We run spray booths inside our customers' factories and build our own equipment for them. Good painters are scarce, so I want a six-axis painting robot that learns by hand. A painter leads the gun through the job once, and the robot repeats it. It stands in the middle of a four-station carousel, so people can load while it sprays. The carousel always moves on in the same direction, and the table being sprayed can turn its work.

It should carry 4 kg on an ISO 9409-1-31.5-4-M5 flange and put the nozzle 1.7 m from its own axis at a height of 1.2 m. Speeds are 60°/s on the first three axes, 180°/s on the next two, 300°/s on the last, 30°/s for the carousel and 180°/s for a table. Replay should stay within ±3 mm. Leading the gun should take no more than 30 N, and the arm mustn't drop if power or air fails. Tables should be at least 1000 x 250 mm, 0.7 to 0.9 m high, and take someone leaning on an end with 300 N.

The booths are 4.5 m square inside, with a 2.9 m ceiling that the paint hoses hang from, and four M16 floor anchors on a 600 mm square. We spray solvent paint, so it's zone 2/22. Our console outside supplies 400 V three-phase drives and 24 V; air is 6 bar. The machine may weigh 850 kg at most and must pass a 1.2 m door, in pieces if need be. We'll build 50 a year. Aim for the middle of the market: sound, but not fancy. Our shop and regular suppliers cover machining, gear cutting, casting, sheet and tube work, welding, plastics, rubber and foam, coating, and the usual automation parts.

The designer's answer:

## What hand teaching demands

The arm has two jobs that pull against each other. In replay it needs stiff, geared drives. In teaching it must float, with no reducer dragging on the painter's hand. So weight in the arm is the first enemy.

I estimate 13.5 kg for the lower arm, 11 kg for the forearm and 3.8 kg for wrist and gun, and add the 4 kg payload. With the lower arm leaning 45°, the shoulder carries 9.81 × 0.707 × (13.5 × 0.5 + 18.8 × 1.0) = 177 N m. A level forearm asks 9.81 × (11 × 0.45 + 7.8 × 1.0) = 125 N m.

## Where the motors go

Motors at the joints would be simplest. Three wrist drives weigh about 3.4 kg each; at the elbow they add 71 N m to the shoulder, making 248 N m. An 80 mm air cylinder on a 90 mm lever gives only 204 N m there at 6 bar, so the arm would no longer float. It would also put electrics into the spray.

All six arm motors therefore stay in the base and turret. Roller chains carry the wrist's motion through both arms, and in replay nothing electric sits beyond the shoulder.

The elbow has a parallelogram: a 240 mm crank at the shoulder and a yoke up to the forearm. A main drive at the elbow would add 8.2 kg and 57 N m, again too much for the cylinder. The yoke's prongs straddle the forearm, so they push it without twisting it.

## Making it float

Counterweights would need 25.5 kg m for the shoulder alone, or 85 kg at 0.3 m. They add inertia to every stroke and must change with the gun. Two air cylinders with regulators do the same for about 9 kg.

The shoulder cylinder's eye lies on the line from shoulder to pivot when the arm is upright. Its turning moment is then zero, and it grows with the lean either way, much as the weight's does. The crank's cylinder has its full 90 mm lever with the forearm level and gives 3016 N × 0.09 m = 271 N m at 6 bar.

Each arm drive has a tooth clutch, engaged by springs and released by air, between reducer and shaft. The encoder sits after the clutch and keeps reading. Clutches open only while both balancers report pressure, and a check valve in each cylinder's port holds its air if a hose fails.

## Arm lengths and reach

The arms are 1000 and 980 mm. With the gun level at 1.2 m, the lower arm 45° forward and the elbow at 115°, the nozzle stands 1.91 m from the turret's axis.

The lower arm is a 127 × 76.2 × 4.76 tube in 6061. Its inside must pass three chain loops about 71 mm deep. At that size 680 N m of peak torque gives only about 18 MPa beside the hand hole in its front.

## Drives, axis by axis

Two servo sizes, 750 W and 200 W at 3000 rpm, each have a 50:1 right-angle reducer.

- **Turret:** with the arm out I estimate 55 kg m². Reaching 60°/s in 0.3 s takes 190 N m; the 24:112 gear gives 400 N m and 77°/s.
- **Shoulder and elbow:** 177 and 125 N m are needed without any help from the cylinders. The 15:57 chains give 340 N m and 95°/s.
- **Wrist:** with the payload's centre 80 mm beyond the flange and 42 mm off its axis, pitch needs about 10 N m of 22, roll 5.8 of 20 and gun turn 1.6 of the 7 that its bearings allow. All can run at 360°/s.
- **Carousel:** if all 320 kg sat at 1.2 m, 30°/s in 1 s would take 240 N m of 450.
- **Table:** about 2 kg m² to 180°/s in 0.5 s takes 13 N m of 20.

At peak the duplex 08B chain sees 680 N m / 0.115 m = 5.9 kN, against 31.1 kN.

## Turning tables on an endless carousel

A motor at each station would need slip rings in a solvent booth. Instead, one fixed drive stands at the spraying place. Each station has an index disc with two dogs, which the carousel carries into a slotted fork. The fork floats 3 mm each way, so small station errors don't load the shafts.

Elsewhere a sprung bolt locks the disc, and a fixed cam lifts it only while the fork holds the dogs. A 50 N m limiter slips if someone knocks a locked table. A chain inside each carousel arm leads out to the table.

Someone leaning with 300 N on a table's end puts 168 N m into the 25 mm spindle: 110 MPa in S355.

## Solvent vapour, cables and hoses

Motors, encoders, valves and connectors are Ex types. The turret's two covers are gasketed and purged. At 48 l/min for six minutes each gets 288 l, more than five times its 53 l.

Cables rise untied through the turret's 125 mm bore. The motor cables have 800 mm to twist: 120° over that length is 150° a metre, and the grade allows 360°. Paint and atomising air hang from the ceiling to the forearm's clips, then loop to the gun.

## Making fifty a year

Fifty sets don't repay casting patterns or injection tools. The frames of base, turret and carousel are laser-cut, rolled or sawn S235, welded and painted. Welding moves things, so the slewing rings' seats and the arm's foot are faced afterwards.

Ears and pitch ring are milled from 6061 plate; shafts, hubs and caps are turned. The covers are vacuum-formed ABS, which needs only a simple mould and asks for drafted walls and generous corners. Slewing rings, reducers, clutches, chains, cylinders and bearings are bought. The six mitre gears are specials from a gear cutter.

## Building and servicing it

The base is welded and faced, then takes both slewing rings, the hub plate and the turret. The turret and carousel drives go in through a hatch. Ears, idlers and crank are stacked on a quill at the bench, lowered between the cheeks and tied by one axle. Elbow, wrist and forearm follow, then the arms' chains, the yoke and the gun, and after them cables and covers. Then come the carousel's arms, each on four M10 screws, with their shafts, locks, discs, tables and hoods, and last the table drive. For transport these come off again. Slots under the drives tension the turret's chains.

## Check against the brief

- **Payload, 4 kg:** torques met by calculation on every axis. With the gun turn's peak capped at 7 N m, the gun spindle's rear bearing and the inner shaft's ball bearing stay within their static ratings by calculation, and are to be tested.
- **Reach, 1.7 m:** met, 1.91 m.
- **Speeds:** met one axis at a time; the tightest is the gun turn, 360 against 300°/s. Joints that move together add up in the drives: shoulder and elbow could ask 120°/s of 95, neck roll and gun turn alone 480°/s of 360, and the controller must slow them. Whether the buyer needs the full speeds together is still to be asked.
- **Replay, ±3 mm:** to be tested. The turret gears have 0.24 mm of backlash at nominal centres, or 2.7 mm at 1.9 m, so the pinion is set closer at assembly. The encoders can't see play in chains, so what it adds at the nozzle must be worked out before release.
- **Leading force, 30 N:** missed with the full 4 kg. The cylinders don't balance the wrist, so a hand 0.2 m from its pitch axis must hold up to 10 N m / 0.2 m = 50 N. With a lighter gun it is to be tested. A heavy gun's job is therefore taught with a light one that comes with the robot, 1.5 kg with its handle, whose nozzle stands in the same place, and with the balancers turned down to suit. With the load's centre 0.22 m from the pitch axis that takes (10 − 2.5 × 9.81 × 0.22) / 0.2 = 23 N; friction is to be tested.
- **Power or air failure:** brakes and clutches close by springs, and the cylinders hold their air; to be tested with a cut hose.
- **Tables:** met, 1120 × 300 mm at 770 mm; the 300 N is met, with 110 of 345 MPa in the spindle.
- **Booth:** a turning table sweeps a circle of at most 4.04 m, which fits. Overhead, the crank's tail stops the forearm at 40°, so at full height the nozzle reaches 0.945 + sin 95° + 0.98 × sin 40° + 0.26 = 2.83 m. With a stop at 50° it would reach 2.92 m, and hit the ceiling.
- **Loading while it sprays:** missed, until a screen and an interlocked gate keep the loader from the arm and the carousel.
- **Anchors, flange, supplies:** met, with four holes for M16 on a 600 mm square, the ISO 9409-1-31.5-4-M5 pattern, and parts for 400 V, 24 V and 6 bar.
- **Zone 2/22:** designed for; certification to be done.
- **Mass:** met, about 765 of 850 kg estimated: 320 for the carousel, 185 for the base, 130 for the turret's frame and 130 for drives, arm and the rest.
- **Door:** met, 1.00 m over the skids with the carousel's arms off and the hub turned square.
- **Cost:** not costed; whether it suits the middle of the market stays open until the bought parts are priced.

Some margins are thin. The turret pinion's front bearing sees about 6.9 kN at peak, of 7.8 kN static. With a peak of 15 N m in the gun turn, the gun spindle's rear bearing would get about 2.2 kN from its gear, which uses up its static rating, and the payload can add 0.3 kN. The ball bearing of the inner shaft that drives it would get up to 1.4 kN from the gears at the shaft's two ends, of only 0.84 kN static. So the console caps the gun turn's peak at 7 N m, for 2.2 × 7 / 15 + 0.3 = 1.3 kN and 1.4 × 7 / 15 = 0.65 kN. The wrist chains have a factor of 3.2 at peak, and their fatigue life has yet to be calculated, which must come before release. At the tightest elbow angle the yoke carries 680 / (0.24 × sin 35°) = 4.9 kN, and the crank's M10 screw relies on its preload to take it; its strength class and tightening torque must be fixed by calculation first. If the gun is let go with the clutches open, I estimate 510 MPa in the wrist's stop bars, so their 42CrMo4 must be ordered quenched and tempered, with a yield of 900 MPa. The turret is open between its covers, so the booth's interlocked door is the guard. Loading while it sprays also needs a screen between loader and arm. Its form is still to be worked out: it must hold off the arm wherever the turret points, and yet let tables and work pass. With its tables locked crosswise the carousel passes the walls at 4.5 / 2 − √(1.59² + 0.56²) = 0.56 m, and with one knocked askew at as little as (4.5 − 4.04) / 2 = 0.23 m. It could crush a loader, or the painter in teaching, so it may move only with both outside and an interlocked gate shut. Where the gate stands in the booth, and how the console reads it, is to be settled with the buyer.

The model that follows has neither the screen nor the gate, and both hold up its release. It doesn't have the light teaching gun or its handle yet either. Without them the 30 N stays missed for a heavy gun, so they must be added before release as well.

design.py (build123d, millimetres) builds the pieces and their assembly, and ends with product, the parts list, where each made piece names the folder of its shop programs. Its other words: bodies: what moves as one, the first standing still; joins: how the copies of a body hold; joints: a tree, each at 0 in the pose drawn; stops: copies that meet at the end of a range; loops: pins that close a linkage; couples: gears, screws, belts and cables; followers: pushed along until they touch; springs: their two ends; order: each copy with the way it comes from, and how far; show: about six seconds of the product at work; stands: false if it is held, hung or bolted down; mounted: what a wall, door or bench holds; yearly: how many are made in a year; spec: the ratings, loads, sizes and flows of such a product; drives: what moves each axis; tools: tool points with their payload; harnesses: wires and cables with their ends, holds and runs, cut to length. Part 1 of 5:

FILE: design.py
"""Six-axis hand-taught painting robot at the hub of a four-station carousel.

The arm's pieces are drawn as seen from the robot's right: X along the link, Y up, Z to the right.
"""
from collections import namedtuple
from contextlib import contextmanager
from math import acos, asin, atan2, cos, degrees, hypot, pi, radians, sin, sqrt, tan

from build123d import *


Steps = namedtuple("Steps", "start outside inside edge", defaults=((), 0.5))  # a turned shape: (diameter, up to z) from start on
Fold = namedtuple("Fold", "plane t path")  # a bent sheet: lengths of flats and (inner radius, angle) of bends
Chain = namedtuple("Chain", "pitch roller inner width height tooth row", defaults=(0,))  # row: between the strands of a duplex chain
Gear = namedtuple("Gear", "module teeth backlash")
Mitre = namedtuple("Mitre", "teeth face back hub end")
Key = namedtuple("Key", "width height length depth")  # DIN 6885 A, and its depth in the shaft
Spline = namedtuple("Spline", "d module teeth length")  # DIN 5480
Grommet = namedtuple("Grommet", "hole bores circle", defaults=(0,))  # one bore for each cable or hose, on a circle
Drive = namedtuple("Drive", "name shaft key spline flange plate nose pilot pilot_height circle bolt box depth face frame spigot motor_circle "
                            "motor_bolt motor_shaft motor_key motor_length clutch clutch_bore clutch_height clutch_circle clutch_bolt")

# ---- Stock and standard parts
SHIM, THIN, SKIN, SHEET, PLATE, FLAT, THICK, HEAVY, STOUT, SLAB = 0.76, 1.9, 2.28, 3.04, 4.76, 6.35, 9.53, 12.7, 15.88, 19.05
AIR_THREAD = 9.73  # G1/8
PITCH = {3: 0.5, 4: 0.7, 5: 0.8, 6: 1, 8: 1.25, AIR_THREAD: 0.907, 10: 1.5, 12: 1.75, 16: 2, 20: 1.5}
CORE = {3: 2.5, 4: 3.3, 5: 4.2, 6: 5, 8: 6.8, 10: 8.5, 12: 10.2, 16: 14}
CLEAR = {3: 3.4, 4: 4.5, 5: 5.5, 6: 6.6, 8: 9, 10: 11, 12: 13.5, 16: 18}
CAP_HEAD = {3: (5.5, 2.5), 4: (7, 3), 5: (8.5, 4), 6: (10, 5), 8: (13, 6), 10: (16, 8), 12: (18, 10)}  # head, key
BUTTON_HEAD = {3: (5.7, 2), 4: (7.6, 2.5), 5: (9.5, 3), 6: (10.5, 4), 8: (14, 5)}
SUNK_HEAD = 2.24  # times the thread
BEARINGS = {"6800": (10, 19, 5), "6902": (15, 28, 7), "6804": (20, 32, 7), "6805": (25, 37, 7), "6205": (25, 52, 15),
            "DU2552": (25, 52, 37), "6807": (35, 47, 7), "71907": (35, 55, 10), "32907": (35, 55, 14)}
SEALS = {"Ear seal": (40, 50, 4), "Neck seal": (28, 35, 4), "Nose seal": (22, 28, 4)}  # shaft, bore, width
NILOS = (35.05, 53, 0.3)  # the steel sealing disc of a 32907
SMALL_KEY, MOTOR_KEY, CLUTCH_KEY, PINION_KEY = Key(5, 5, 20, 3), Key(6, 6, 20, 3.5), Key(8, 7, 28, 4), Key(8, 7, 36, 4)
LIMITER_KEY = Key(5, 5, 40, 3)
LIGHT_CHAIN = Chain(8, 5, 3, 8.2, 7.1, 2.8)  # ISO 606 05B-1
MAIN_CHAIN = Chain(12.7, 8.51, 7.75, 31, 11.8, 7, 13.92)  # ISO 606 08B-2, 31.1 kN
LIGHT_TEETH, PINION_TEETH, WHEEL_TEETH = 25, 15, 57
LIGHT_BLANK, PINION_BLANK, WHEEL_BLANK, PINION_NECK, PINION_BORE = 68, 67.5, 237, 31, 25.02
HALF_TOOTH = LIGHT_CHAIN.tooth / 2
RELIEF = 3  # behind a turned thread
EDGE_BREAK = 0.3  # on the cut edges of plate, sheet and tube
PLAY, GRIP, SEAT_GRIP = 0.04, 0.02, 0.01  # off a pilot or a sliding shaft; in a press fit; in a bearing's seat
EAR_GRIP = 0.025
SOFT_GRIP = 0.1  # of a plastic plug in a drilled hole
SEAT_6800, SEAT_6804, SEAT_6805, SEAT_6902 = (BEARINGS[number][1] - SEAT_GRIP for number in ("6800", "6804", "6805", "6902"))

# ---- Axes and pose
SHOULDER_AT = Vector(85, 945)
ARM_LENGTH, FOREARM_LENGTH, CRANK_LENGTH, NECK_LENGTH = 1000, 980, 240, 124
TURRET_YAW, ARM_SLOPE, FOREARM_SLOPE, NECK_SLOPE, NECK_ROLL, GUN_TURN = 45, 104, -29, -89, 45, 5
TURRET_SWING, ARM_SWING, WRIST_SWING = 120, 45, 105
ELBOW_SHUT, ELBOW_OPEN = 35, 125  # between the two arms
FOREARM_LOWEST, FOREARM_HIGHEST = -55, 40  # the nozzle stays under the booth's ceiling
OVERRUN = 1  # from the end of a range to its buffer

# ---- Drives: braked servo motor, right-angle reducer, air clutch and joint encoder on one shaft
MAIN = Drive("Main", shaft=25, key=CLUTCH_KEY, spline=Spline(45, 2, 21, 15), flange=120, plate=22, nose=64, pilot=70, pilot_height=5, circle=100, bolt=8,
             box=100, depth=80, face=112, frame=80, spigot=70, motor_circle=90, motor_bolt=6, motor_shaft=19, motor_key=MOTOR_KEY,
             motor_length=150, clutch=90, clutch_bore=24, clutch_height=42, clutch_circle=78, clutch_bolt=5)
SMALL = Drive("Small", shaft=15, key=SMALL_KEY, spline=Spline(30, 1.25, 22, 12), flange=86, plate=10, nose=38, pilot=42, pilot_height=2, circle=72, bolt=6,
              box=72, depth=62, face=85, frame=60, spigot=50, motor_circle=70, motor_bolt=5, motor_shaft=14, motor_key=SMALL_KEY,
              motor_length=112, clutch=68, clutch_bore=14, clutch_height=33, clutch_circle=59, clutch_bolt=4)
REDUCTION, REDUCER_FOOT, SPLINE_WALL, MOTOR_FLANGE, MOTOR_SHAFT = 50, 10, 5, 8, 30
SPLINE_TIP, SPLINE_ROOT = 0.45, 0.65  # modules from the pitch line: DIN 5480, shaped; only the flanks bear
ENCODER_SHAFT, ENCODER_FLAT, ENCODER_GRIP, ENCODER_CIRCLE, ENCODER_FOOT = 8, 3, 12, 44, 2
MAIN_NOSE, TURRET_NOSE, SMALL_NOSE, UNIT_LIP = 10, 54, 84, 2  # from a flange to its front bearing's face
DRIVE_SPACER = Steps(BEARINGS["6205"][2] - TURRET_NOSE, [(32, MAIN.plate + MAIN.pilot_height - BEARINGS["6205"][2])],
                     [(25.4, MAIN.plate + MAIN.pilot_height - BEARINGS["6205"][2])], 0.3)  # between the inner rings of A1's bearings
FREE_SEAT = 0.3  # behind the second of their outer rings
PINION_HUB, PINION_LENGTH, PINION_WASHER = 42, 40, (10.5, 30, 2.5)
DRIVE_WASHERS = {"Main": (8.4, 16, 1.6), "Small": (6.4, 17, 3), "Deck": (8.4, 21, 4)}  # they bridge the slots
SPROCKET_PIN, SPROCKET_PIN_AT, SPROCKET_HUB = 4, 8, 13
SPROCKET = Steps(-HALF_TOOTH, [(LIGHT_BLANK, HALF_TOOTH), (26, SPROCKET_HUB)], [(15.02, SPROCKET_HUB)])

# ---- Carousel
HUB_TOP, HUB_SIDE, HUB_HOLE, SKIRT_DEPTH = 420, 980, 560, 28
SPOKE_OFFSET, ROOT_AT, STATION_AT = 375, 450, 1374  # 256 links of chain
SPOKE_WIDTH, SPOKE_HEIGHT, SPOKE_FROM, SPOKE_TO, SPOKE_CORNER = 177.8, 127, 524, 1470, 9.5
SOCKET_FROM, SOCKET_RIDGE, SOCKET_TO, SOCKET_LOW = 285, 522, 578, 78
SOCKET_WIDTH, SOCKET_HIGH = SPOKE_WIDTH + 2 * PLATE + 0.4, SPOKE_HEIGHT + PLATE
SOCKET_BOLTS = [(x, y) for x in (310, 470) for y in (-64, 64)]
HOOD_SCREWS, HOOD_SLOPE = [(550, -55), (550, 55)], degrees(atan2(SOCKET_HIGH - SOCKET_LOW, SOCKET_RIDGE - SOCKET_FROM))
HOOD_TAB, TAB_SCREWS = (120, 36), [(-40, -24), (40, -24)]
TAB_PLACE = Pos(SOCKET_FROM, 0, SOCKET_LOW) * Rot(90, 0, HOOD_SLOPE) * Pos(100, 0)  # under the hood's slope, Z across the spoke
TABLE_TOP, TABLE_LENGTH, TABLE_WIDTH, TABLE_DEPTH, TABLE_BEND, TABLE_TURN = 770, 1120, 300, 58, 4, 75
SPINE, SPINE_LENGTH, TUBE_WALL = 50.8, 1040, 3.175
PEG, PEG_HEIGHT, PEGS = 28.575, 102, (0, -500, -280, 280, 500)
POST, POST_WALL, POST_HEIGHT, POST_SCREW = 38.1, 4.6, 280, 70
BAR, BAR_WALL, CROSS_LONG, CROSS_SHORT = 25.4, 1.6, 300, 85
PANEL = (400, 330, 16)
HOUSING_D, HOUSING_HEIGHT, HOUSING_RIM, HOUSING_FOOT, HOUSING_BORE = 80, 152, 124, 12, 45
HOUSING_BOLTS = [(x, y) for x in (-22, 22) for y in (-43, 43)]
SPINDLE_HOUSING = Steps(0, [(HOUSING_RIM, HOUSING_FOOT), (HOUSING_D, HOUSING_HEIGHT)],
                        [(52 - SEAT_GRIP, 15), (HOUSING_BORE, HOUSING_HEIGHT - 15), (52 - SEAT_GRIP, HOUSING_HEIGHT)])
SHORT_GAP = 5.6  # from a bearing to a sprocket's hub
ROOT_SPROCKET = SMALL.plate + SMALL.pilot_height + SHORT_GAP + SPROCKET_HUB  # heights above the socket's floor
# A screw in the spoke's end draws the housing along its slots to tension the chain, whose strands lie in two rails
TAKE_UP, SLACKEN, NUT_RING_HALF, LUG_SIZE = 14, 2, 44, (40, 18)
TAKE_UP_SLOTS = [(Pos(STATION_AT + (TAKE_UP - SLACKEN) / 2 + x, y), width)
                 for (x, y), width in (((0, 0), HOUSING_BORE), *((bolt, CLEAR[8]) for bolt in HOUSING_BOLTS))]
RAIL_AT, RAIL_SIZE, RAIL_GROOVE, RAIL_SCREWS = 925, (790, 19.05, 25.4), 8, (-300, 0, 300)
RAIL_FLOOR = ROOT_SPROCKET - LIGHT_CHAIN.width / 2 - PLATE
# Each table's index disc has two dogs, which the carousel carries into the drive's fork, two seats for a ball detent that centres it,
# and two notches for the bolt that locks it wherever the fork doesn't hold it
DISC_D, DISC_THICKNESS, DISC_PIN, DISC_BORE, DOG, DOG_LENGTH, DOG_CIRCLE = 136, 12, 18.5, 15.02, 12, 32, 92
INDEX_DISC = Steps(0, [(DISC_D, DISC_THICKNESS), (26, 24), (18.6, 25.5)], [(DISC_BORE, 25.5)])
# The fork floats on its hub across its slot, and the dogs slide along the slot: an Oldham coupling
FORK_D, FORK_PIN, FORK_PIN_AT, FORK_DEPTH, FORK_GAP, FORK_FLOAT, FORK_LAND, LAND_LENGTH = 132, 7, -SMALL_NOSE - 8, 20, 3, 3, DOG + 1, 8
FORK_BOLT, FORK_BOLT_LENGTH, FORK_BOLT_THREAD, FORK_BOLTS = 10, 10, 13, [(-38, 0), (38, 0)]  # ISO 7379 shoulder screws
FORK_HUB = Steps(0, [(26, 14), (104, 14 + FORK_BOLT_LENGTH - 0.2)], [(15.02, 14 + FORK_BOLT_LENGTH - 0.2)])
FORK_SLOT = (2 * FORK_FLOAT, FORK_BOLT + 0.1)
DRIVE_FORK = Steps(0, [(FORK_D, 28)])
FORK_FLANK = [(9, 30), *((FORK_LAND / 2, (DOG_CIRCLE + s * LAND_LENGTH) / 2) for s in (-1, 1)), (17, 67)]  # half width, and how far along
DETENT_CIRCLE, DETENT_THREAD, DETENT_LENGTH, DETENT_BALL, DETENT_STROKE, DETENT_GAP = 110, 16, 100, 10, 3.5, 1.1
DETENT_AT, DETENT_SEAT = Vector(-DETENT_CIRCLE / 2, 0), 4  # a seat is the countersink of this thread
ROOT_DISC = -SMALL_NOSE - INDEX_DISC.outside[-1][1]
LOCK_OFFSET, LOCK_HEAD, LOCK_HEAD_HEIGHT, LOCK_NOTCH, LOCK_STEM, LOCK_CIRCLE = 78, 36, 12, 37, 16, 46
LOCK_LENGTH, LOCK_FLANGE, LOCK_POCKET, LOCK_STROKE, LOCK_LIFT, END_WASHER = 62, 8, 34, 15, 12, (8.4, 24, 2)
LOCK_GUIDE = Steps(-LOCK_LENGTH, [(34, -LOCK_FLANGE), (58, 0)], [(LOCK_STEM, -LOCK_POCKET), (26, 0)])
LOCK_DOWN = LOCK_LENGTH + LOCK_STROKE + LOCK_HEAD_HEIGHT  # from the hub plate to the underside of a shot bolt's head
LOCK_BOLT = Steps(-8, [(12, 0), (LOCK_HEAD, LOCK_HEAD_HEIGHT), (LOCK_STEM - 0.1, LOCK_DOWN - LOCK_POCKET)], edge=1.5)
LOCK_WIRE, LOCK_SPRING_D, LOCK_COILS, LOCK_FREE, LOCK_FITTED = 1.6, 23, 4, 44, LOCK_POCKET - END_WASHER[2]  # 20 N shot, 41 N lifted
RAMP_AT, RAMP_HALF, RAMP_CREST, RAMP_SLOPE, RAMP_SCREWS = LOCK_OFFSET + 1, 50, 3, 20, (-40, 40)
LIMITER_TOP, LIMITER_ROLLER, LIMITER_CIRCLE = 36, 5, 44  # its top, from its plate wheel
ROOT_SHAFT = Steps(ROOT_DISC + 1, [(15, ROOT_SPROCKET + LIMITER_TOP + 0.2)])  # it stands proud, so its end screw loads no bearing
LIMITER_SEAT = (SMALL.shaft, LIMITER_KEY, ROOT_SPROCKET + 9, 0)
SPINE_UNDER = TABLE_TOP - SHEET - SPINE - HUB_TOP - PLATE
SPINDLE = Steps(ROOT_SPROCKET - 3, [(15, ROOT_SPROCKET + SPROCKET_HUB), (25, SPOKE_HEIGHT + HOUSING_HEIGHT), (32, SPINE_UNDER),
                                    (24.9, SPINE_UNDER + SPINE - 0.5)])

# ---- Base, under the hub plate
BASE_YAW, ROOT_RADIUS = degrees(atan2(ROOT_AT, SPOKE_OFFSET)), hypot(ROOT_AT, SPOKE_OFFSET)
SKID_WIDTH, SKID_HEIGHT, SKID_OFFSET, BASE_REAR, SKID_FRONT, FLOOR_FRONT = 152.4, 101.6, 425, -480, 680, 790
ANCHOR_GRID, FLOOR_HOLE = 600, 480
BIG_RING_HEIGHT, BIG_RING_STEP, BIG_RING_OUTER, BIG_RING_INNER, RING_BOLTS = 56, 11.5, 690, 605, 8
BIG_RING_RIM, BIG_RING_BORE = 644, 644.2  # the pilots of its inner and its outer ring
SMALL_RING_HEIGHT, SMALL_RING_OUTER, SMALL_RING_INNER, SMALL_RING_BORE, SMALL_RING_RIM = 36, 270, 170, 140, 300
FACED = 1.5  # the slewing rings' seats are sunk so far after welding, and their walls are the pilots
DECK_SEAT = HUB_TOP - HEAVY + FACED - BIG_RING_HEIGHT
DECK_UNDER, DECK_SIZE, DECK_HOLE, DRUM_RADIUS, DRUM_GAP = DECK_SEAT + FACED - HEAVY, 740, 200, 330, 60
DECK_FLANGE, DECK_OPENING, DECK_BOLTS = 166, 124, [Rot(0, 0, angle) * Pos(72, 0) for angle in (60, 120, 240, 300)]
GREASE_HOLES, BRUSH_PLACE = [(172, 0), (270, 0)], Rot(0, 0, 60) * Pos(305, 0)
DRUM_HEIGHT, FRAME_AT = DECK_UNDER - THICK, -DRUM_RADIUS * cos(radians(DRUM_GAP / 2))
FRAME_WIDTH, FRAME_WINDOW, PANEL_SIZE = 350, (270, 290), (320, 322)
PANEL_SCREWS = [*((x, 153) for x in (-148, 0, 148)), *((x, -135) for x in (-148, 148))]
TURRET_GEAR, TURRET_PINION_GEAR = Gear(3, 112, 0.12), Gear(3, 24, 0.12)
RING_GEAR, CAROUSEL_PINION_GEAR = Gear(6, 92, -0.3), Gear(6, 18, 0.3)
TURRET_CENTRES = TURRET_GEAR.module * (TURRET_GEAR.teeth + TURRET_PINION_GEAR.teeth) / 2
CAROUSEL_CENTRES = RING_GEAR.module * (RING_GEAR.teeth - CAROUSEL_PINION_GEAR.teeth) / 2
DECK_DRIVES = {"A1": Pos(0, TURRET_CENTRES) * Rot(0, 0, -22.5), "carousel": Pos(0, -CAROUSEL_CENTRES) * Rot(0, 0, 30)}
WHEEL_HEIGHT, WHEEL_FACE, CABLE_BORE = 35, 25, 125
TURRET_WHEEL = Steps(-4, [(SMALL_RING_BORE - PLAY, 0), (200, WHEEL_HEIGHT - WHEEL_FACE), (342, WHEEL_HEIGHT)],
                     [(CABLE_BORE, WHEEL_HEIGHT - 4), (SMALL_RING_BORE, WHEEL_HEIGHT)])
TURRET_PINION = Steps(0, [(PINION_NECK, 4), (78, 31), (PINION_HUB, PINION_LENGTH)], [(PINION_BORE, PINION_LENGTH)], 1)
CAROUSEL_PINION = Steps(0, [(PINION_NECK, 4), (PINION_HUB, 13), (120, 42)], [(PINION_BORE, 42)], 1)
STOP_RADIUS, STOP_ANGLE, STOP_PILOT = 240, TURRET_SWING + 12, 20
STOP_POST = Steps(-10, [(STOP_PILOT, 0), (44, 134)], edge=1)
BUFFER, BUFFER_SLEEVE, BUFFER_HEIGHT = 50, 22, 33
BUFFER_SEAT = Steps(0, [(40, 15)], [(CLEAR[12], 15)])  # it carries a buffer past the main chains
BASE_EARTH_AT, PLANT_EARTH_AT = Vector(-235, 130), Vector(-400, 220)
STAND_AT, STAND_WIDTH, STAND_LENGTH, STAND_FOOT = ROOT_RADIUS, 270, 180, 50
STAND_HEIGHT = HUB_TOP + PLATE + ROOT_DISC - FORK_GAP - DRIVE_FORK.outside[-1][1] - FORK_HUB.outside[-1][1] + FORK_PIN + FORK_PIN_AT + PLATE - THICK
RAMP_HEIGHT = HUB_TOP - HEAVY - LOCK_DOWN + LOCK_BOLT.start + LOCK_LIFT - STAND_HEIGHT - THICK
RAMP_FOOT = RAMP_HEIGHT - (RAMP_HALF - RAMP_CREST) * tan(radians(RAMP_SLOPE))
STAND_SCREWS = [(x, s * (STAND_WIDTH / 2 + 36)) for x in (-40, 40) for s in (-1, 1)]

# ---- Turret
TURRET_TOP, TURRET_RADIUS, RING_UNDER, GAP = 503, 287, 425, 125  # GAP: from the middle to each cheek
CHEEK_OUT = GAP + HEAVY
NECK_HEIGHT = TURRET_TOP - HEAVY - DECK_SEAT - SMALL_RING_HEIGHT - WHEEL_HEIGHT
TURRET_NECK = Steps(-3, [(SMALL_RING_BORE - PLAY, 0), (200, NECK_HEIGHT), (SMALL_RING_BORE - 0.6, NECK_HEIGHT + 6)],
                    [(CABLE_BORE, NECK_HEIGHT + 6)])
COVER_RIM = [(-280, 504, 75), (265, 504, 55), (390, 900, 340), (335, 1090, 90), (-280, 1090, 195)]  # corners and their radii
COVER_FACE = [(-268, 518, 70), (226, 518, 55), (243, 900, 340), (226, 1078, 80), (-268, 1078, 183)]
COVER_DEPTH, COVER_EDGE, COVER_WALL, COVER_CROWN, COVER_GAP = 166, 42, 3.1, 0.25, 11
COVER_FLANGE, COVER_FLANGE_WIDTH, COVER_WEB_AT, BOND_LINE = PLATE, 20, 300, 0.1  # cemented under the shell's rim
GASKET_WIDTH, GASKET = 10, 10
COVER_PANEL, PANEL_DEPTH, PANEL_SLOPE = [(-218, 570, 24), (15, 570, 18), (15, 1028, 18), (-218, 1028, 132)], 6, 30
SEAM_AT, SEAM_DEPTH = 3, 8  # the upright crease at the panel's front edge
PILLAR, PILLARS = 15.875, [(-185, 602), (182, 572), (-60, 1000), (170, 1005)]
APRON_GAP, APRON_SCREW, APRON_LUG, APRON_LUGS = 55, 18, (26, 34), (-20, 20)  # APRON_GAP: from the middle to each apron
MAIN_CENTRES, REAR_CENTRES, ROLL_CENTRES = 306, 220, 172  # 86, 80 and 68 links
CHEEK_DRIVES = {  # size, side, centre distance, direction from the shoulder, direction of the motor
    "A2": (MAIN, -1, MAIN_CENTRES, -81, 180), "A3": (MAIN, 1, MAIN_CENTRES, -81, 180),
    "A4": (SMALL, 1, REAR_CENTRES, 193, -90), "A5": (SMALL, -1, ROLL_CENTRES, -83, 180), "A6": (SMALL, -1, REAR_CENTRES, 193, -90)}
TENSION_TRAVEL, CAM_D, CAM_THROW = 6, 26, 3.5

# ---- Shoulder
AXLE_BORE, QUILL_D, MAIN_CHAIN_AT, EAR_IN, RIGHT_EAR_OUT = 25.4, 35, 107, 71, 62
DRIVE_CHAINS = {"A4": 33, "A5": -33, "A6": -6.5}  # where each wrist chain runs, to the right of the middle; a connecting link passes between
ARM_CHAINS = {"A4": 20, "A5": -20, "A6": 6.5}
FOREARM_CHAINS = {"A4": 47, "A5": -47, "A6": -62.5}
TWIN_WIDTH = MAIN_CHAIN.row + MAIN_CHAIN.tooth
SPROCKET_IN = MAIN_CHAIN_AT - TWIN_WIDTH / 2
SPROCKET_FACE = SPROCKET_IN + MAIN_CHAIN.tooth
LEFT_EAR_OUT, CRANK_OUT = 90, EAR_IN + STOUT
SPROCKET_BORE, SPROCKET_CIRCLE, SPROCKET_BOLTS = 66, 84, 6
MAIN_SPROCKET = Steps(0, [(WHEEL_BLANK, MAIN_CHAIN.tooth), (216, MAIN_CHAIN.row), (WHEEL_BLANK, TWIN_WIDTH)],
                      [(SPROCKET_BORE, MAIN_CHAIN.tooth), (198, TWIN_WIDTH)], 1.3)
AXLE = Steps(-CHEEK_OUT - 8, [(48, -CHEEK_OUT), (AXLE_BORE - 0.2, CHEEK_OUT - 1)], edge=1)
AXLE_CAP = Steps(0, [(55, 8)], [(CLEAR[12], 8)])
TAPER_WIDTH, IDLER_HALF, CRANK_HUB_IN, CRANK_HUB_OUT = BEARINGS["32907"][2], BEARINGS["6807"][2], RIGHT_EAR_OUT + 6.3, GAP - 6
IDLERS = {axis: (ARM_CHAINS[axis] + DRIVE_CHAINS[axis]) / 2 for axis in ("A5", "A6", "A4")}
IDLER_ROW = (DRIVE_CHAINS["A4"] - ARM_CHAINS["A4"]) / 2
QUILL = Steps(-GAP, [(41, -LEFT_EAR_OUT - NILOS[2]), (QUILL_D - 0.02, GAP - 0.5)], [(AXLE_BORE, GAP - 0.5)], 1)
QUILL_SPACERS = {name: Steps(0, [(d, length)], [(QUILL_D + 0.05, length)], edge) for name, d, length, edge in (
    ("Left ear spacer", SEALS["Ear seal"][0], IDLERS["A5"] - IDLER_HALF + LEFT_EAR_OUT - TAPER_WIDTH, 0.7),
    ("Idler spacer", 38.6, IDLERS["A4"] - 2 * IDLER_HALF, 0.3),
    ("Right ear spacer", SEALS["Ear seal"][0], RIGHT_EAR_OUT - TAPER_WIDTH - IDLERS["A4"] - IDLER_HALF, 0.7),
    ("Crank spacer", 41, CRANK_HUB_OUT - CRANK_HUB_IN - 2 * TAPER_WIDTH, 0.3),
    ("Crank collar", 41, GAP - CRANK_HUB_OUT - NILOS[2], 0.7))}
SHOULDER_IDLER = Steps(-IDLER_ROW - HALF_TOOTH, [(LIGHT_BLANK, HALF_TOOTH - IDLER_ROW), (54, IDLER_ROW - HALF_TOOTH), (LIGHT_BLANK, IDLER_ROW + HALF_TOOTH)],
                       [(47 - SEAT_GRIP, IDLER_ROW + HALF_TOOTH)], 0.3)
CRANK_HUB = Steps(CRANK_HUB_IN, [(SPROCKET_BORE - PLAY, CRANK_OUT), (100, SPROCKET_IN), (SPROCKET_BORE - PLAY, CRANK_HUB_OUT)],
                  [(55 - GRIP, CRANK_HUB_IN + TAPER_WIDTH), (49, CRANK_HUB_OUT - TAPER_WIDTH), (55 - GRIP, CRANK_HUB_OUT)])
SPROCKET_RING = Steps(LEFT_EAR_OUT, [(100, SPROCKET_IN), (SPROCKET_BORE - PLAY, 103)], [(54, 103)])
CRANK_BOSS, CRANK_TIP, LEVER_LOBE, TAIL_HALF, TAIL_LENGTH = 55, 24, 20, 22, 172
ELBOW_BUFFER, ELBOW_BUFFER_AT, ELBOW_BUFFER_HEIGHT = 36, 96, 24
PINION_BOSS = CHEEK_OUT - MAIN_NOSE - MAIN_CHAIN_AT - TWIN_WIDTH / 2
MAIN_PINION = Steps(0, [(PINION_NECK, 4), (PINION_HUB, PINION_BOSS), (PINION_BLANK, PINION_BOSS + MAIN_CHAIN.tooth), (46, PINION_BOSS + MAIN_CHAIN.row),
                        (PINION_BLANK, PINION_BOSS + TWIN_WIDTH), (PINION_HUB, PINION_LENGTH)], [(PINION_BORE, PINION_LENGTH)], 1)
DRIVE_PINS = [abs(DRIVE_CHAINS["A5"]) - SPROCKET_PIN_AT - CHEEK_OUT, abs(DRIVE_CHAINS["A6"]) + SPROCKET_PIN_AT - CHEEK_OUT]

# ---- Air balancers: two ISO 21287 cylinders of 80 bore
PIVOT_AT, LEVER, ARM_LEVER, CRANK_LEVER = Vector(-230, 560), 90, 141, -48
CYLINDER_SHUT, STROKE, LUG_WIDTH, EYE_WIDTH, EYE_BALL, EYE_WASHER, CYLINDER_PIN = 406, 160, 50, 21, 28.6, 1, 16
CYLINDER_SIDE, CYLINDER_FOOT, CYLINDER_CAP, PISTON = 96, 36, 16, 22
CYLINDER_END = CYLINDER_FOOT + 2 * CYLINDER_CAP + PISTON + STROKE
HOLD_HEIGHT, HOLD_BRANCH = 32, 17  # of the load-holding valve in each working port
PIVOT_BAR = Steps(-CHEEK_OUT - 0.4, [(15.875, CHEEK_OUT + 0.4)])
PIVOT_SPACER = Steps(84.8, [(24, GAP - 0.4)], [(CYLINDER_PIN, GAP - 0.4)])
PIVOT_SLEEVE = Steps(-34.2, [(24, 34.2)], [(CYLINDER_PIN, 34.2)])

# ---- Lower arm and elbow
ARM_DEPTH, ARM_WIDTH, ARM_CORNER, FOOT_AT, HEAD_AT = 127, 76.2, 9.5, 127, -105
FLANGE_DEPTH, FLANGE_WIDTH, FOOT_WIDTH, FOOT, FOOT_STOCK = 166, 84, 184, 24, 1.4  # the foot is faced after welding
TUBE_FROM, TUBE_TO = FOOT_AT + FOOT, ARM_LENGTH + HEAD_AT - 2 * THICK
STRIP_LENGTH, STRIP_WIDTH, HAND_HOLE = 640, 56, (76, 50)
STRIP_PLACE = Pos(ARM_LENGTH / 2, -ARM_DEPTH / 2) * Rot(90, 0, 0)  # on the arm's front, over the chains' turnbuckles
STRIP_SCREWS = [(x, y) for x in range(-250, 251, 100) for y in (-13, 13)]
FLANGE_SCREWS = [(x, y) for x in (-28, 0, 28) for y in (-74, 74)]
EAR_SCREWS, EAR_HALF, EAR_CORNER, RIGHT_EAR_HUB, EAR_WINDOW, EAR_WINDOW_AT = (-46, 0, 46), 60, 3, 39, 34, (74, 0)
EAR_DOWEL, EAR_DOWEL_DEPTH, EAR_DOWELS = 8, 12, (-23, 23)  # they fix the distance of the taper bearings' cups
EAR_LINES = (LEFT_EAR_OUT - SLAB / 2, SLAB / 2 - RIGHT_EAR_OUT)
SEAT_LIP, SEAT_LEAD = 2.5, 0.3
BRIDGE_AT, BRIDGE_HALF, ELBOW_EAR_IN = 42, 36, 68
BRIDGE_CORNER, BRIDGE_BEVEL = 10, 5  # the bevel clears the forearm's skin and takes the weld to the flange
ELBOW_EAR_OUT = ELBOW_EAR_IN + HEAVY
SHAFT_END, SHAFT_BEARING = 76.5, 69.5
SHAFT_FLOAT = 0.5  # of the elbow shaft, so that the trunnions' shims preload the elbow's own bearings only
IDLER_IN, IDLER_OUT = ARM_CHAINS["A4"] - HALF_TOOTH, FOREARM_CHAINS["A4"] + HALF_TOOTH
CROSS_SHAFT = Steps(-SHAFT_END, [(15, IDLER_OUT - 10), (18.6, IDLER_OUT - 7), (15, SHAFT_END)])
ELBOW_IDLER = Steps(IDLER_IN, [(LIGHT_BLANK, IDLER_IN + 2 * HALF_TOOTH), (40, IDLER_OUT - 2 * HALF_TOOTH), (LIGHT_BLANK, IDLER_OUT)],
                    [(SEAT_6804, IDLER_IN + 7), (29, IDLER_OUT - 7), (SEAT_6804, IDLER_OUT)], 0.3)
# A sleeve between an idler's inner rings takes the press's force past the balls; its belly centres it until the shaft comes
ELBOW_SPACER = Steps(IDLER_IN + 7, [(23, IDLER_IN + 8), (28.5, IDLER_OUT - 8), (23, IDLER_OUT - 7)], [(20.05, IDLER_OUT - 7)], 0.3)
ELBOW_SHAFT = Steps(-SHAFT_END, [(15, FOREARM_CHAINS["A6"] + SPROCKET_HUB), (20, IDLER_OUT), (23, SHAFT_BEARING - SHAFT_FLOAT - 1),
                                 (18.6, SHAFT_BEARING - SHAFT_FLOAT), (15, SHAFT_END)])
ELBOW_HUB, ELBOW_PIN_AT = 30, -8
ELBOW_SPROCKET = Steps(-IDLER_IN, [(23, 1 - IDLER_IN), (ELBOW_HUB, ARM_CHAINS["A6"] - HALF_TOOTH), (LIGHT_BLANK, ARM_CHAINS["A6"] + HALF_TOOTH),
                                   (ELBOW_HUB, IDLER_IN - 1), (23, IDLER_IN)], [(20.02, IDLER_IN)], 0.3)
SHAFT_SPACERS = {name: Steps(0, [(18.6, length)], [(15.05, length)], 0.3) for name, length in (("Short", SHORT_GAP), ("Long", SHAFT_BEARING - IDLER_OUT))}

# ---- Forearm and yoke
FOREARM_IN, ELBOW_RADIUS, ELBOW_SPREAD, NOSE_RADIUS = 82, 70, 30, 52
FOREARM_OUT = FOREARM_IN + PLATE
TAPER = degrees(asin((ELBOW_RADIUS - NOSE_RADIUS) / hypot(FOREARM_LENGTH, ELBOW_SPREAD)) + atan2(ELBOW_SPREAD, FOREARM_LENGTH))
FLANK = sqrt(FOREARM_LENGTH**2 + ELBOW_SPREAD**2 - (ELBOW_RADIUS - NOSE_RADIUS) ** 2)
SKIN_TAIL, SKIN_CHIN, ELBOW_SLOT, ELBOW_SLOT_END, NOSE_SLOT_END = 15, 70, 90, 280, 48
BELLY_HALF, BELLY_LEG, BELLY_SCREW_HEIGHT, BELLY_SCREWS = FOREARM_IN - 0.2, 22, 14, (60, 270, 470, 670, 870)
TRUNNION_CIRCLE, TRUNNION_SCREWS, TRUNNION_PILOT, TRUNNION_RIM, TRUNNION_FLANGE = 53, 6, 40, 64, 5
TRUNNION_JOURNAL = 34.98  # it slides into the elbow's angular-contact bearing, which its shoulder preloads
TRUNNION = Steps(SHAFT_BEARING, [(TRUNNION_JOURNAL, ELBOW_EAR_OUT), (TRUNNION_PILOT - PLAY, FOREARM_OUT + SHIM), (TRUNNION_RIM, FOREARM_OUT + TRUNNION_FLANGE),
                                 (42, FOREARM_OUT + 7)], [(SEAT_6902, SHAFT_END), (24, FOREARM_OUT + 7)])
YOKE_HALF, YOKE_MEMBER, YOKE_STEM, YOKE_FORK, YOKE_BAR, YOKE_END = 175, 24, 34, 290, 666, 30
BALL_WIDTH, BOSS_PILOT, BOSS_CIRCLE, BOSS_FLANGE, BOSS_SCREW_AT = 14, 26, 46, 6, 20
YOKE_PIN = Steps(BALL_WIDTH / 2 - YOKE_HALF, [(14, 10 - YOKE_HALF), (20 - PLAY, YOKE_HALF - 10), (14, YOKE_HALF - BALL_WIDTH / 2)])
PIN_BOSS = Steps(-4, [(BOSS_PILOT - PLAY, 0), (60, BOSS_FLANGE), (34, 32)], [(20, 32)])
CRANK_PIN = Steps(BALL_WIDTH / 2, [(14, 10), (30, EAR_IN), (20 - PLAY, CRANK_OUT)])

# ---- Wrist
RING_HALF, RING_BORE, CAP_CIRCLE, CAP_OUT, CAP_RECESS = 28, 81, 90, 37, (68, 31.5)
NECK_D, NECK_FROM, NECK_MOUTH, NECK_CIRCLE, WRIST_SPROCKET_CIRCLE, WRIST_SPROCKET_BORE = 52, 57, 81, 44, 42, 33
MITRE_MODULE = 2
BIG_MITRE, SMALL_MITRE = Mitre(28, 10, 30.5, 34, 37), Mitre(18, 8, 20.5, 22, 25)  # lengths from the cone's apex
NECK_MITRE, PINNED_MITRE = BIG_MITRE._replace(end=42), SMALL_MITRE._replace(end=27)
MITRE_PIN, MITRE_PIN_AT, MITRE_FRONT, MITRE_DISH = 3, 23, 12, 27.5
HEAD_D, HEAD_FLAT, HEAD_BACK, HEAD_DOME, HEAD_FRONT, HEAD_BORE, HEAD_PORT = 68, SMALL_MITRE.end, -21, 17, 30, 42, 40
HEAD_CIRCLE, HEAD_FLANGE = 49, 58
HEAD_SEAT = NECK_LENGTH - HEAD_FLAT
WRIST_HEAD = Steps(HEAD_BACK - HEAD_DOME, [(HEAD_D, HEAD_FRONT)], [(0, HEAD_BACK), (HEAD_BORE, HEAD_FRONT)])
PITCH_CAP = Steps(RING_HALF - 2.5, [(RING_BORE - PLAY, RING_HALF), (97, CAP_OUT), (51, IDLER_OUT - 2 * HALF_TOOTH), (WRIST_SPROCKET_BORE - PLAY, IDLER_OUT)],
                  [CAP_RECESS, (24, IDLER_OUT - 7), (SEAT_6902, IDLER_OUT)])
# The pitch cap's bearing locates the wrist both ways: the sprocket's lip shuts it in, and it stands against the shaft's collar
PITCH_LIP, LIP_PLAY = 2, 0.05
PITCH_SPROCKET = Steps(-HALF_TOOTH, [(LIGHT_BLANK, HALF_TOOTH), (51, HALF_TOOTH + PITCH_LIP)],
                       [(WRIST_SPROCKET_BORE, HALF_TOOTH + LIP_PLAY), (24, HALF_TOOTH + PITCH_LIP)], 0.3)
ROLL_CAP = Steps(RING_HALF - 2.5, [(RING_BORE - PLAY, RING_HALF), (97, CAP_OUT), (48, 45.2)], [CAP_RECESS, (SEAT_6805, BIG_MITRE.end + 7), (33, 45.2)], 0.3)
ROLL_SLEEVE = Steps(MITRE_DISH, [(25, BIG_MITRE.end + 7), (28.6, IDLER_OUT - 2 * HALF_TOOTH), (LIGHT_BLANK, IDLER_OUT)], [(17, IDLER_OUT)])
BUSH_LENGTH, BUSH_JOURNAL = 20, 14.97  # ISO 3547: a housing of 17 H7, a journal of 15 f7
BUSH_SPAN = -IDLER_OUT - 1, BUSH_LENGTH + 1 - IDLER_OUT
NECK_SPACER = Steps(NECK_MITRE.end + 7, [(37 - PLAY, NECK_MOUTH - 7)], [(33, NECK_MOUTH - 7)], 0.3)
NECK_RING = Steps(NECK_MOUTH, [(NECK_D, NECK_MOUTH + 7)], [(29.4, NECK_MOUTH + 3), (SEALS["Neck seal"][1], NECK_MOUTH + 7)])
ROLL_SHAFT = Steps(25.2, [(25, NECK_MOUTH), (SEALS["Neck seal"][0], HEAD_SEAT - 4), (HEAD_FLANGE, HEAD_SEAT), (HEAD_PORT - PLAY, HEAD_SEAT + 2)],
                   [(14, 35.2), (12, HEAD_SEAT - 7), (16, HEAD_SEAT - 5), (SEAT_6800, HEAD_SEAT), (25, HEAD_SEAT + 2)], 0.3)
INNER_SHAFT = Steps(MITRE_FRONT, [(10, NECK_LENGTH - MITRE_FRONT)])
NOSE_BEARING, NOSE_END, TOOL_FACE, TOOL_CIRCLE, TOOL_DOWEL = 45, 50, 61, 31.5, 5
DOWEL_AT = Vector(TOOL_CIRCLE / 2, 0)
HEAD_NOSE = Steps(HEAD_FLAT + 1, [(HEAD_BORE - PLAY, HEAD_FRONT), (HEAD_FLANGE, HEAD_FRONT + 4), (34, NOSE_END)],
                  [(SEAT_6902, HEAD_FLAT + 8), (24, NOSE_BEARING - 7), (SEAT_6902, NOSE_END)])
NOSE_SPACER = Steps(HEAD_FLAT + 8, [(18.6, HEAD_FLAT + 8.5), (23.5, NOSE_BEARING - 7.5), (18.6, NOSE_BEARING - 7)],
                    [(15.05, NOSE_BEARING - 7)], 0.2)  # between the inner rings, as at the elbow
TOOL_FLANGE = Steps(MITRE_FRONT + 0.3, [(10, HEAD_FLAT + 1), (15, NOSE_BEARING), (19, NOSE_BEARING + 0.5), (SEALS["Nose seal"][0], NOSE_END + 1),
                                        (40, TOOL_FACE)], [(0, TOOL_FACE - 4), (20, TOOL_FACE)])  # ISO 9409-1-31.5-4-M5
BIG_SQUARE, SMALL_SQUARE, SET_SCREW_AT = 22, 8, 33.3  # across the four flats that drive a mitre gear
SQUARE_PLAY = 0.08  # off the shafts' flats; retaining compound fills it once the gears are shimmed
STOP_BAR, BUMPER, BUMPER_LENGTH = Steps(-FOREARM_IN, [(12.7, FOREARM_IN)]), 20, 50
GUN_OFFSET, GUN_SCREWS, GUN_LENGTH = 42, 28, 132
HANDLE_PIN, HANDLE_HOLES = 8.1, [(50, 33), (28, 33)]  # for the ball-lock pins of the teaching handle

CLIP_SCREW, CLIP_FOOT, CLIP_WALL, HOSE_CLIP = 5, Pos(0, -17), 2.5, 16
CLINCH_HOLE = 6.4
CLINCH_NUT = Steps(-0.9, [(CLINCH_HOLE, 0), (8.7, 2)], [(CLIP_SCREW, 2)], 0.1)
FOREARM_CLIPS = [Pos(40, 45), Pos(420, 45), Pos(790, 58) * Rot(0, 0, 55)]  # the last one leads the hoses past the wrist
PILOT_CLIP, PILOT_CLIPS = 6, {"trigger": Pos(-195, 1025) * Rot(0, 0, 115), "fan": Pos(-160, 1055) * Rot(0, 0, 105)}  # on the left cheek, behind its chain
DRUM_PORT, DRUM_PORT_BORE, DRUM_PORT_AT = 18, 10, Vector(0, -112)
MOTOR_CABLE, BUS_CABLE, ENCODER_CABLE, EARTH_WIRE = 9.5, 6.6, 5, 3.7
GROMMETS = {"Power grommet": Grommet(32, [MOTOR_CABLE] * 3, 16), "Twin power grommet": Grommet(32, [MOTOR_CABLE] * 2, 14),
            "Signal grommet": Grommet(32, [ENCODER_CABLE, 4, ENCODER_CABLE, 4, 4, ENCODER_CABLE, 4], 20), "Bus grommet": Grommet(20, [BUS_CABLE, EARTH_WIRE], 8),
            "Balance grommet": Grommet(20, [6, 4], 8), "Air grommet": Grommet(18, [8]), "Pilot grommet": Grommet(15, [6]), "Hose grommet": Grommet(20, [12])}
PASSAGES = {"left": ("Power grommet", Vector(25, 710), (-1,)), "right": ("Twin power grommet", Vector(25, 710), (1,)),
            "signal": ("Signal grommet", Vector(222, 692), (1, -1)),
            "bus": ("Bus grommet", Vector(25, 575), (1,)), "supply": ("Air grommet", Vector(-25, 575), (1,)),
            "shoulder": ("Balance grommet", Vector(-228, 818), (1,)), "crank": ("Balance grommet", Vector(-228, 786), (1,)),
            "trigger": ("Pilot grommet", Vector(-165, 985), (1,)), "fan": ("Pilot grommet", Vector(-155, 1015), (1,))}
# Purge air comes in high at each cover's front, and leaves low behind its middle, where the heavy vapour gathers
PURGE_OUTLETS = {"left cover": (Vector(-25, 575), -1), "right cover": (Vector(-55, 590), 1)}  # place, side
OUTLET_THREAD, OUTLET_HEIGHT, OUTLET_ORIFICE, NOZZLE_AT, NOZZLE_THREAD, NOZZLE_HEIGHT = 16, 30, 9, Vector(230, 900), 5, 28
BOARD_AT, BOARD_SIZE, BOARD_HOLES, BOARD_THICKNESS, STANDOFF = Vector(25, 765), (130, 70), (120, 60), 1.6, 10
VALVE_AT, VALVE_SIZE, VALVE_SCREWS = Vector(215, 830), (56, 170, 30), [(0, -77), (0, 77)]
TANK_AT, TANK_SCREWS = Vector(45, 868), [(-108, 0), (108, 0)]
EARTH_AT, EARTH_NUT = Vector(-70, 545), 5
CONNECTORS = {"A1": Vector(-110, 30), "A2": Vector(-25, -62), "A3": Vector(25, -62), "A4": Vector(35, -104), "A5": Vector(-45, -104),
              "A6": Vector(-5, -104), "carousel": Vector(105, 20), "table": Vector(-110, -54), "bus": Vector(-85, -104), "encoder": Vector(-110, -12)}
CONNECTOR_THREAD, BULKHEAD_BACK = 20, 16
AIR_INLETS = {"supply": ("Air inlet", Vector(78, -104)), "A1": ("Pilot inlet", Vector(-70, 60)),
              "left cover": ("Pilot inlet", Vector(65, -66)), "right cover": ("Pilot inlet", Vector(98, -66))}
UNIONS = {"Air inlet": (8, 16, "Air inlet nut"), "Pilot inlet": (4, 12, "Inlet nut")}  # hose, thread, nut
BRACKET_AT, BRACKET_LENGTH, BRACKET_WIDTH, BRACKET_HEIGHT, CLAMP_HEIGHT = -140, 205, 170, 62, 36
CLAMPS = {"left": ("Power grommet", -22), "right": ("Twin power grommet", 22), "bus": ("Bus grommet", -60), "air": ("Hose grommet", 60)}


# ======== Features and outlines that many pieces share
FLIP = Rot(180, 0, 0)
ALONG_X, ALONG_Y = Rot(0, 90, 0), Rot(-90, 0, 0)  # these turn Z onto X and onto Y
ON_END = (Align.CENTER, Align.CENTER, Align.MIN)


def polar(radius, angle):
    return Vector(radius, 0).rotate(Axis.Z, angle)


def circle_of(diameter, count, start=45, z=0):
    return [Pos(polar(diameter / 2, start + 360 * k / count)) * Pos(0, 0, z) for k in range(count)]


def top(steps):
    return steps.outside[-1][1]


def rod(d, z0, z1, mode=Mode.ADD):
    with Locations((0, 0, z0)):
        Cylinder(d / 2, z1 - z0, align=ON_END, mode=mode)


def bore(d, z0, z1):
    rod(d, z0, z1, Mode.SUBTRACT)


def block(xs, ys, zs, mode=Mode.ADD):
    with Locations((xs[0], ys[0], zs[0])):
        Box(xs[1] - xs[0], ys[1] - ys[0], zs[1] - zs[0], align=Align.MIN, mode=mode)


def through(d, *places):
    with Locations(*places):
        Hole(d / 2)


def tapped(d, depth, *places):
    """Blind threads, down from each place, drilled three pitches deeper."""
    with Locations(*places):
        bore(d, -depth, 1)
        bore(CORE[d], -depth - 3 * PITCH[d], 0)


def countersunk(d, *places):
    with Locations(*places):
        CounterSinkHole(CLEAR[d] / 2, SUNK_HEAD * d / 2, counter_sink_angle=90)


def key_name(key):
    return f"Key {key.width}x{key.length}"


def key_place(d, key, z):
    return Pos(d / 2 - key.depth, 0, z) * ALONG_X


def keyseat(d, key, z, angle=0):
    with BuildSketch(Plane(Rot(0, 0, angle) * key_place(d, key, z)), mode=Mode.PRIVATE) as seat:
        SlotOverall(key.length, key.width)
    extrude(seat.sketch, amount=key.height, mode=Mode.SUBTRACT)


def keyway_top(d, key):
    return d / 2 - key.depth + key.height + 0.2


def keyway(d, key, z0, z1, double=False):
    block((-keyway_top(d, key) * double, keyway_top(d, key)), (-key.width / 2, key.width / 2), (z0, z1), Mode.SUBTRACT)


def spanner_flats(across, z0, z1, sides=(1, -1)):
    for s in sides:
        block(sorted((s * across / 2, s * across)), (-across, across), (z0, z1), Mode.SUBTRACT)


def four_flats(across, z0, z1):
    with PolarLocations(0, 4):
        spanner_flats(across, z0, z1, [1])


def contours(steps):
    """Outside and inside of a turned shape as (radius, z), with a chamfer on each edge that stands out."""
    def stairs(side):
        ends = [steps.start, *(z for _, z in side)]
        return [Vector(d / 2, z) for k, (d, _) in enumerate(side) for z in ends[k:k + 2]]
    outside = stairs(steps.outside)
    corners, cut = outside + stairs(steps.inside or [(0, top(steps))])[::-1], []
    for a, b, c in zip(corners[-1:] + corners, corners, corners[1:] + corners):
        size = min(steps.edge, 0.4 * (b - a).length, 0.4 * (c - b).length)
        proud = b.X > 0 and (b - a).cross(c - b).Z > 0
        cut.append([b + (a - b).normalized() * size, b + (c - b).normalized() * size] if proud else [b])
    outer, inner = ([(p.X, p.Y) for corner in part for p in corner] for part in (cut[:len(outside)], cut[len(outside):]))
    return outer, inner[::-1]


def turn(steps):
    outer, inner = contours(steps)
    revolve(Face(Wire.make_polygon([(r, 0, z) for r, z in outer + inner[::-1]])), Axis.Z)

def hull(*circles):
    """The face that a band closes round circles (x, y, radius), listed anticlockwise."""
    discs = [(Vector(x, y), r) for x, y, r in circles]
    pairs = list(zip(discs, discs[1:] + discs))
    normals = [degrees(atan2((b - a).Y, (b - a).X) - acos((r - s) / (b - a).length)) for (a, r), (b, s) in pairs]
    edges = []
    for ((a, r), (b, s)), before, after in zip(pairs, normals[-1:] + normals, normals):
        edges.append(Edge.make_three_point_arc(*(a + polar(r, before + (after - before) % 360 * k) for k in (0, 0.5, 1))))
        edges.append(Edge.make_line(a + polar(r, after), b + polar(s, after)))
    return Face(Wire(edges))


def tangent(first, second):
    """Where a band that runs anticlockwise leaves one circle (x, y, radius) for the next: X along the band, Y inward."""
    span = Vector(second[:2]) - Vector(first[:2])
    return Pos(*first[:2]) * Rot(0, 0, degrees(atan2(span.Y, span.X) + asin((first[2] - second[2]) / span.length))) * Pos(0, -first[2])


def corner_circles(corners):
    """The circles that round the corners (x, y, radius) of a convex polygon."""
    points, circles = [Vector(x, y) for x, y, _ in corners], []
    for a, b, c, (_, _, r) in zip(points[-1:] + points, points, points[1:] + points, corners):
        u, v = (a - b).normalized(), (c - b).normalized()
        centre = b + (u + v) * (r / u.cross(v).length)
        circles.append((centre.X, centre.Y, r))
    return circles


def rounded(corners, inset=0):
    return hull(*((x, y, r - inset) for x, y, r in corner_circles(corners)))


def fold_step(fold, step, share=1):
    """The move along one flat or bend of a sheet's underside."""
    if not isinstance(step, tuple):
        return Pos(step * share, 0)
    radius, angle = step
    centre = radius + fold.t if angle > 0 else -radius
    return Pos(0, centre) * Rot(0, 0, angle * share) * Pos(0, -centre)


def fold_section(fold):
    here, edges = Location(), [Edge.make_line((0, 0), (0, fold.t))]
    for step in fold.path:
        for level in (0, fold.t):
            a, b, c = ((here * fold_step(fold, step, share) * Pos(0, level)).position for share in (0, 0.5, 1))
            edges.append(Edge.make_three_point_arc(a, b, c) if isinstance(step, tuple) else Edge.make_line(a, c))
        here *= fold_step(fold, step)
    edges.append(Edge.make_line(here.position, (here * Pos(0, fold.t)).position))
    return Plane(fold.plane.origin, fold.plane.x_dir, -fold.plane.y_dir) * Face(Wire.combine(edges)[0])


def channel(t, radius, width, leg, middle=0):
    """A U along X, its web on z = 0."""
    corner = radius + t
    return Fold(Plane((middle, -width / 2, leg), (0, 0, -1), (0, 1, 0)), t, [leg - corner, (radius, 90), width - 2 * corner, (radius, 90), leg - corner])


def hoop(t, radius, height, gap):
    """A rolled shell on z = 0, open by an angle toward -X."""
    start = 180 + gap / 2
    return Fold(Plane(polar(radius, start) + (0, 0, height / 2), polar(1, start + 90), polar(-1, start)), t, [(radius - t, 360 - gap)])


def box_section(plane, width, height, wall, corner):
    with BuildSketch(plane, mode=Mode.PRIVATE) as section:
        RectangleRounded(width, height, corner)
        RectangleRounded(width - 2 * wall, height - 2 * wall, corner - wall, mode=Mode.SUBTRACT)
    return section.sketch


def mirrored(point):
    return Vector(point.X, -point.Y)


def all_round(edges, count):
    return Face(Wire([edge.rotate(Axis.Z, 360 * k / count) for k in range(count) for edge in edges]))


def pitch_radius(chain, teeth):
    return chain.pitch / 2 / sin(pi / teeth)


def sprocket_outline(chain, teeth):
    """ISO 606 teeth: a roller seat of 124 degrees, and flanks out to the tip circle."""
    radius, seat = pitch_radius(chain, teeth), 0.51 * chain.roller
    foot, way = Vector(radius, 0) + polar(seat, 118), polar(1, 28)
    tip = foot + way * (sqrt(foot.dot(way) ** 2 - foot.dot(foot) + (radius + 0.34 * chain.roller) ** 2) - foot.dot(way))
    return all_round([Edge.make_line(mirrored(tip), mirrored(foot)), Edge.make_three_point_arc(mirrored(foot), (radius - seat, 0), foot),
                      Edge.make_line(foot, tip), Edge.make_line(tip, mirrored(tip).rotate(Axis.Z, 360 / teeth))], teeth)


def gear_outline(gear, addendum=1.02, dedendum=1.25):
    """Involute teeth of 20 degrees, one of them on +X, with the root that the hob's corner leaves."""
    radius, slope, corner = gear.module * gear.teeth / 2, radians(20), 0.28 * gear.module
    base, tip, depth = radius * cos(slope), radius + addendum * gear.module, dedendum * gear.module - corner
    land = pi * gear.module / 4 + gear.backlash / 2 - depth * tan(slope) - corner / cos(slope)

    def half_angle(r):
        involute = [tan(a) - a for a in (slope, acos(min(1, base / r)))]
        return degrees((pi * gear.module / 2 - gear.backlash) / 2 / radius + involute[0] - involute[1])

    def root_fillet(share):
        reach = Vector(-depth, -share * depth / tan(slope))
        cut = Vector(radius, 0) + reach * (1 + corner / reach.length)
        return cut.rotate(Axis.Z, 180 / gear.teeth - degrees((reach.Y + land) / radius))
    low = root_fillet(1).length
    flank = [polar(r, half_angle(r)) for r in (tip + (low - tip) * k / 5 for k in range(5))] + [root_fillet(share) for share in (1, 0.7, 0.45, 0.25, 0.1, 0)]
    return all_round([Edge.make_spline([mirrored(p) for p in flank[::-1]]), Edge.make_line(mirrored(flank[0]), flank[0]), Edge.make_spline(flank),
                      Edge.make_line(flank[-1], mirrored(flank[-1]).rotate(Axis.Z, 360 / gear.teeth))], gear.teeth)


def spline_outline(spline, play=0):
    """The shaft's teeth of 30 degrees, or with play the hub's gaps; straight flanks."""
    m, pitch = spline.module, (spline.d - 1.1 * spline.module) / 2
    rises = (-SPLINE_TIP * m, SPLINE_ROOT * m) if play else (-SPLINE_ROOT * m, SPLINE_TIP * m)
    flank = [Vector(pitch + rise, pi * pitch / spline.teeth / 2 - rise * tan(radians(30)) + play) for rise in rises]
    corners = [*map(mirrored, flank), *flank[::-1], mirrored(flank[0]).rotate(Axis.Z, 360 / spline.teeth)]
    return all_round([Edge.make_line(a, b) for a, b in zip(corners, corners[1:])], spline.teeth)


def cut_teeth(outline):
    extrude(Pos(0, 0, -100) * outline, amount=200, dir=(0, 0, 1), mode=Mode.INTERSECT)


# ======== Bent sheets
DRUM = hoop(PLATE, DRUM_RADIUS, DRUM_HEIGHT, 180 + DRUM_GAP)
CABLE_BRACKET = Fold(Plane.XY, PLATE, [BRACKET_LENGTH - 6 - PLATE, (6, 90), BRACKET_HEIGHT - 6 - PLATE])
TURRET_RING = hoop(PLATE, TURRET_RADIUS, TURRET_TOP - RING_UNDER, 0.2)
STAND_LEG, STAND_TOP = (side - 2 * (6 + PLATE) for side in (STAND_HEIGHT, STAND_WIDTH))
STAND = Fold(Plane((0, -STAND_WIDTH / 2 - 6 - STAND_FOOT, STAND_HEIGHT - PLATE), (0, 1, 0), (0, 0, 1)), PLATE,
             [STAND_FOOT, (6, -90), STAND_LEG, (6, 90), STAND_TOP, (6, 90), STAND_LEG, (6, -90), STAND_FOOT])
SOCKET = channel(PLATE, 6, SOCKET_WIDTH, SOCKET_HIGH, (SOCKET_FROM + SOCKET_TO) / 2)
BELLY = channel(SKIN, 3, 2 * BELLY_HALF, BELLY_LEG, (SKIN_TAIL + FLANK - SKIN_CHIN) / 2)
BELLY_PLACE = Pos(0, -ELBOW_SPREAD) * Rot(0, 0, TAPER) * Pos(0, -ELBOW_RADIUS) * ALONG_Y  # Z points into the forearm
BACK_PLACE = Pos(0, ELBOW_SPREAD) * Rot(0, 0, -TAPER) * Pos(0, ELBOW_RADIUS) * ALONG_Y  # Z points out of it
ELBOW_ROLL = (ELBOW_RADIUS - SKIN, 90 + TAPER)
FOREARM_SKIN = Fold(Plane(BELLY_PLACE * Pos(SKIN_TAIL, 0) * Rot(0, 0, 180)), SKIN,
                    [SKIN_TAIL, ELBOW_ROLL, 2 * ELBOW_SPREAD, ELBOW_ROLL, FLANK, (NOSE_RADIUS - SKIN, 180 - 2 * TAPER), SKIN_CHIN])


def hood_fold(radius=2):
    run, rise = SOCKET_RIDGE - SOCKET_FROM, SOCKET_HIGH - SOCKET_LOW
    first, second = (radius * tan(radians(angle / 2)) for angle in (90 - HOOD_SLOPE, HOOD_SLOPE))
    return Fold(Plane((SOCKET_FROM, 0, 1), (0, 0, 1), (-1, 0, 0)), THIN,
                [SOCKET_LOW - 1 - first, (radius, HOOD_SLOPE - 90), hypot(run, rise) - first - second, (radius, -HOOD_SLOPE),
                 SOCKET_TO - SOCKET_RIDGE - second])


def apron_fold():
    """The apron follows the cheek's front edge."""
    foot, belly, brow = (Vector(x, y) for x, y, _ in COVER_RIM[1:4])
    way, radius = (belly - foot).normalized(), COVER_RIM[2][2]
    angle = way.get_angle(brow - belly)
    rise = (belly - foot).length - radius * tan(radians(angle / 2))
    return Fold(Plane(foot + way * 3, way, way.rotate(Axis.Z, 90)), PLATE, [rise - 3, (radius - PLATE, angle), 24])


HOOD, APRON = hood_fold(), apron_fold()


def drive_place(axis):
    """Where a drive's shaft crosses its cheek, X toward the motor."""
    _, _, centres, direction, motor = CHEEK_DRIVES[axis]
    return Pos(SHOULDER_AT + polar(centres, direction)) * Rot(0, 0, motor)


def cam_place(axis):
    """The screw of the eccentric that backs a main drive against its chain's pull, at half throw."""
    size, _, centres, direction, _ = CHEEK_DRIVES[axis]
    return Pos(SHOULDER_AT) * Rot(0, 0, direction) * Pos(centres - (size.flange + CAM_D) / 2, CAM_THROW)


def flange_steps(size, nose, number, rim):
    """It holds a ball bearing at each end, or one double-row unit between a lip and the reducer."""
    _, outer, width = BEARINGS[number]
    seat, end = outer - SEAT_GRIP, size.plate + size.pilot_height
    outside = [(size.nose, 0), (rim, size.plate), (size.pilot - PLAY, end)]
    if nose + end == width:
        return Steps(-nose - UNIT_LIP, outside, [(outer - 6, -nose), (outer - EAR_GRIP, end)])
    return Steps(-nose, outside, [(seat, width - nose), (outer - 4, end - width - FREE_SEAT * (size is MAIN)), (seat, end)])


def shaft_steps(size, reach, clutched):
    collar, out = size.plate + size.pilot_height, size.plate + size.depth
    end = out + size.clutch_height
    rest = [(size.clutch_bore, end - 5), (ENCODER_SHAFT, end + ENCODER_GRIP)] if clutched else [(size.shaft, out)]
    return Steps(-reach, [(size.shaft, collar), (size.shaft + 4, collar + 3), *rest], edge=0.4)


def top_keys(size, clutched):
    """Diameter, key, place and angle. A clutched shaft clears the reducer's bore and has two keys in the clutch; the others have one in the reducer."""
    if clutched:
        return [(size.clutch_bore, size.key, size.plate + size.depth + size.clutch_height / 2, angle) for angle in (0, 180)]
    return [(size.shaft, PINION_KEY if size is MAIN else size.key, size.plate + size.depth / 2, 0)]


FLANGE_KINDS = {"Main drive flange": (MAIN, MAIN_NOSE, "DU2552", MAIN.flange), "Carousel drive flange": (MAIN, MAIN_NOSE, "DU2552", DECK_FLANGE),
                "Turret drive flange": (MAIN, TURRET_NOSE, "6205", DECK_FLANGE), "Small drive flange": (SMALL, SMALL_NOSE, "6902", SMALL.flange)}
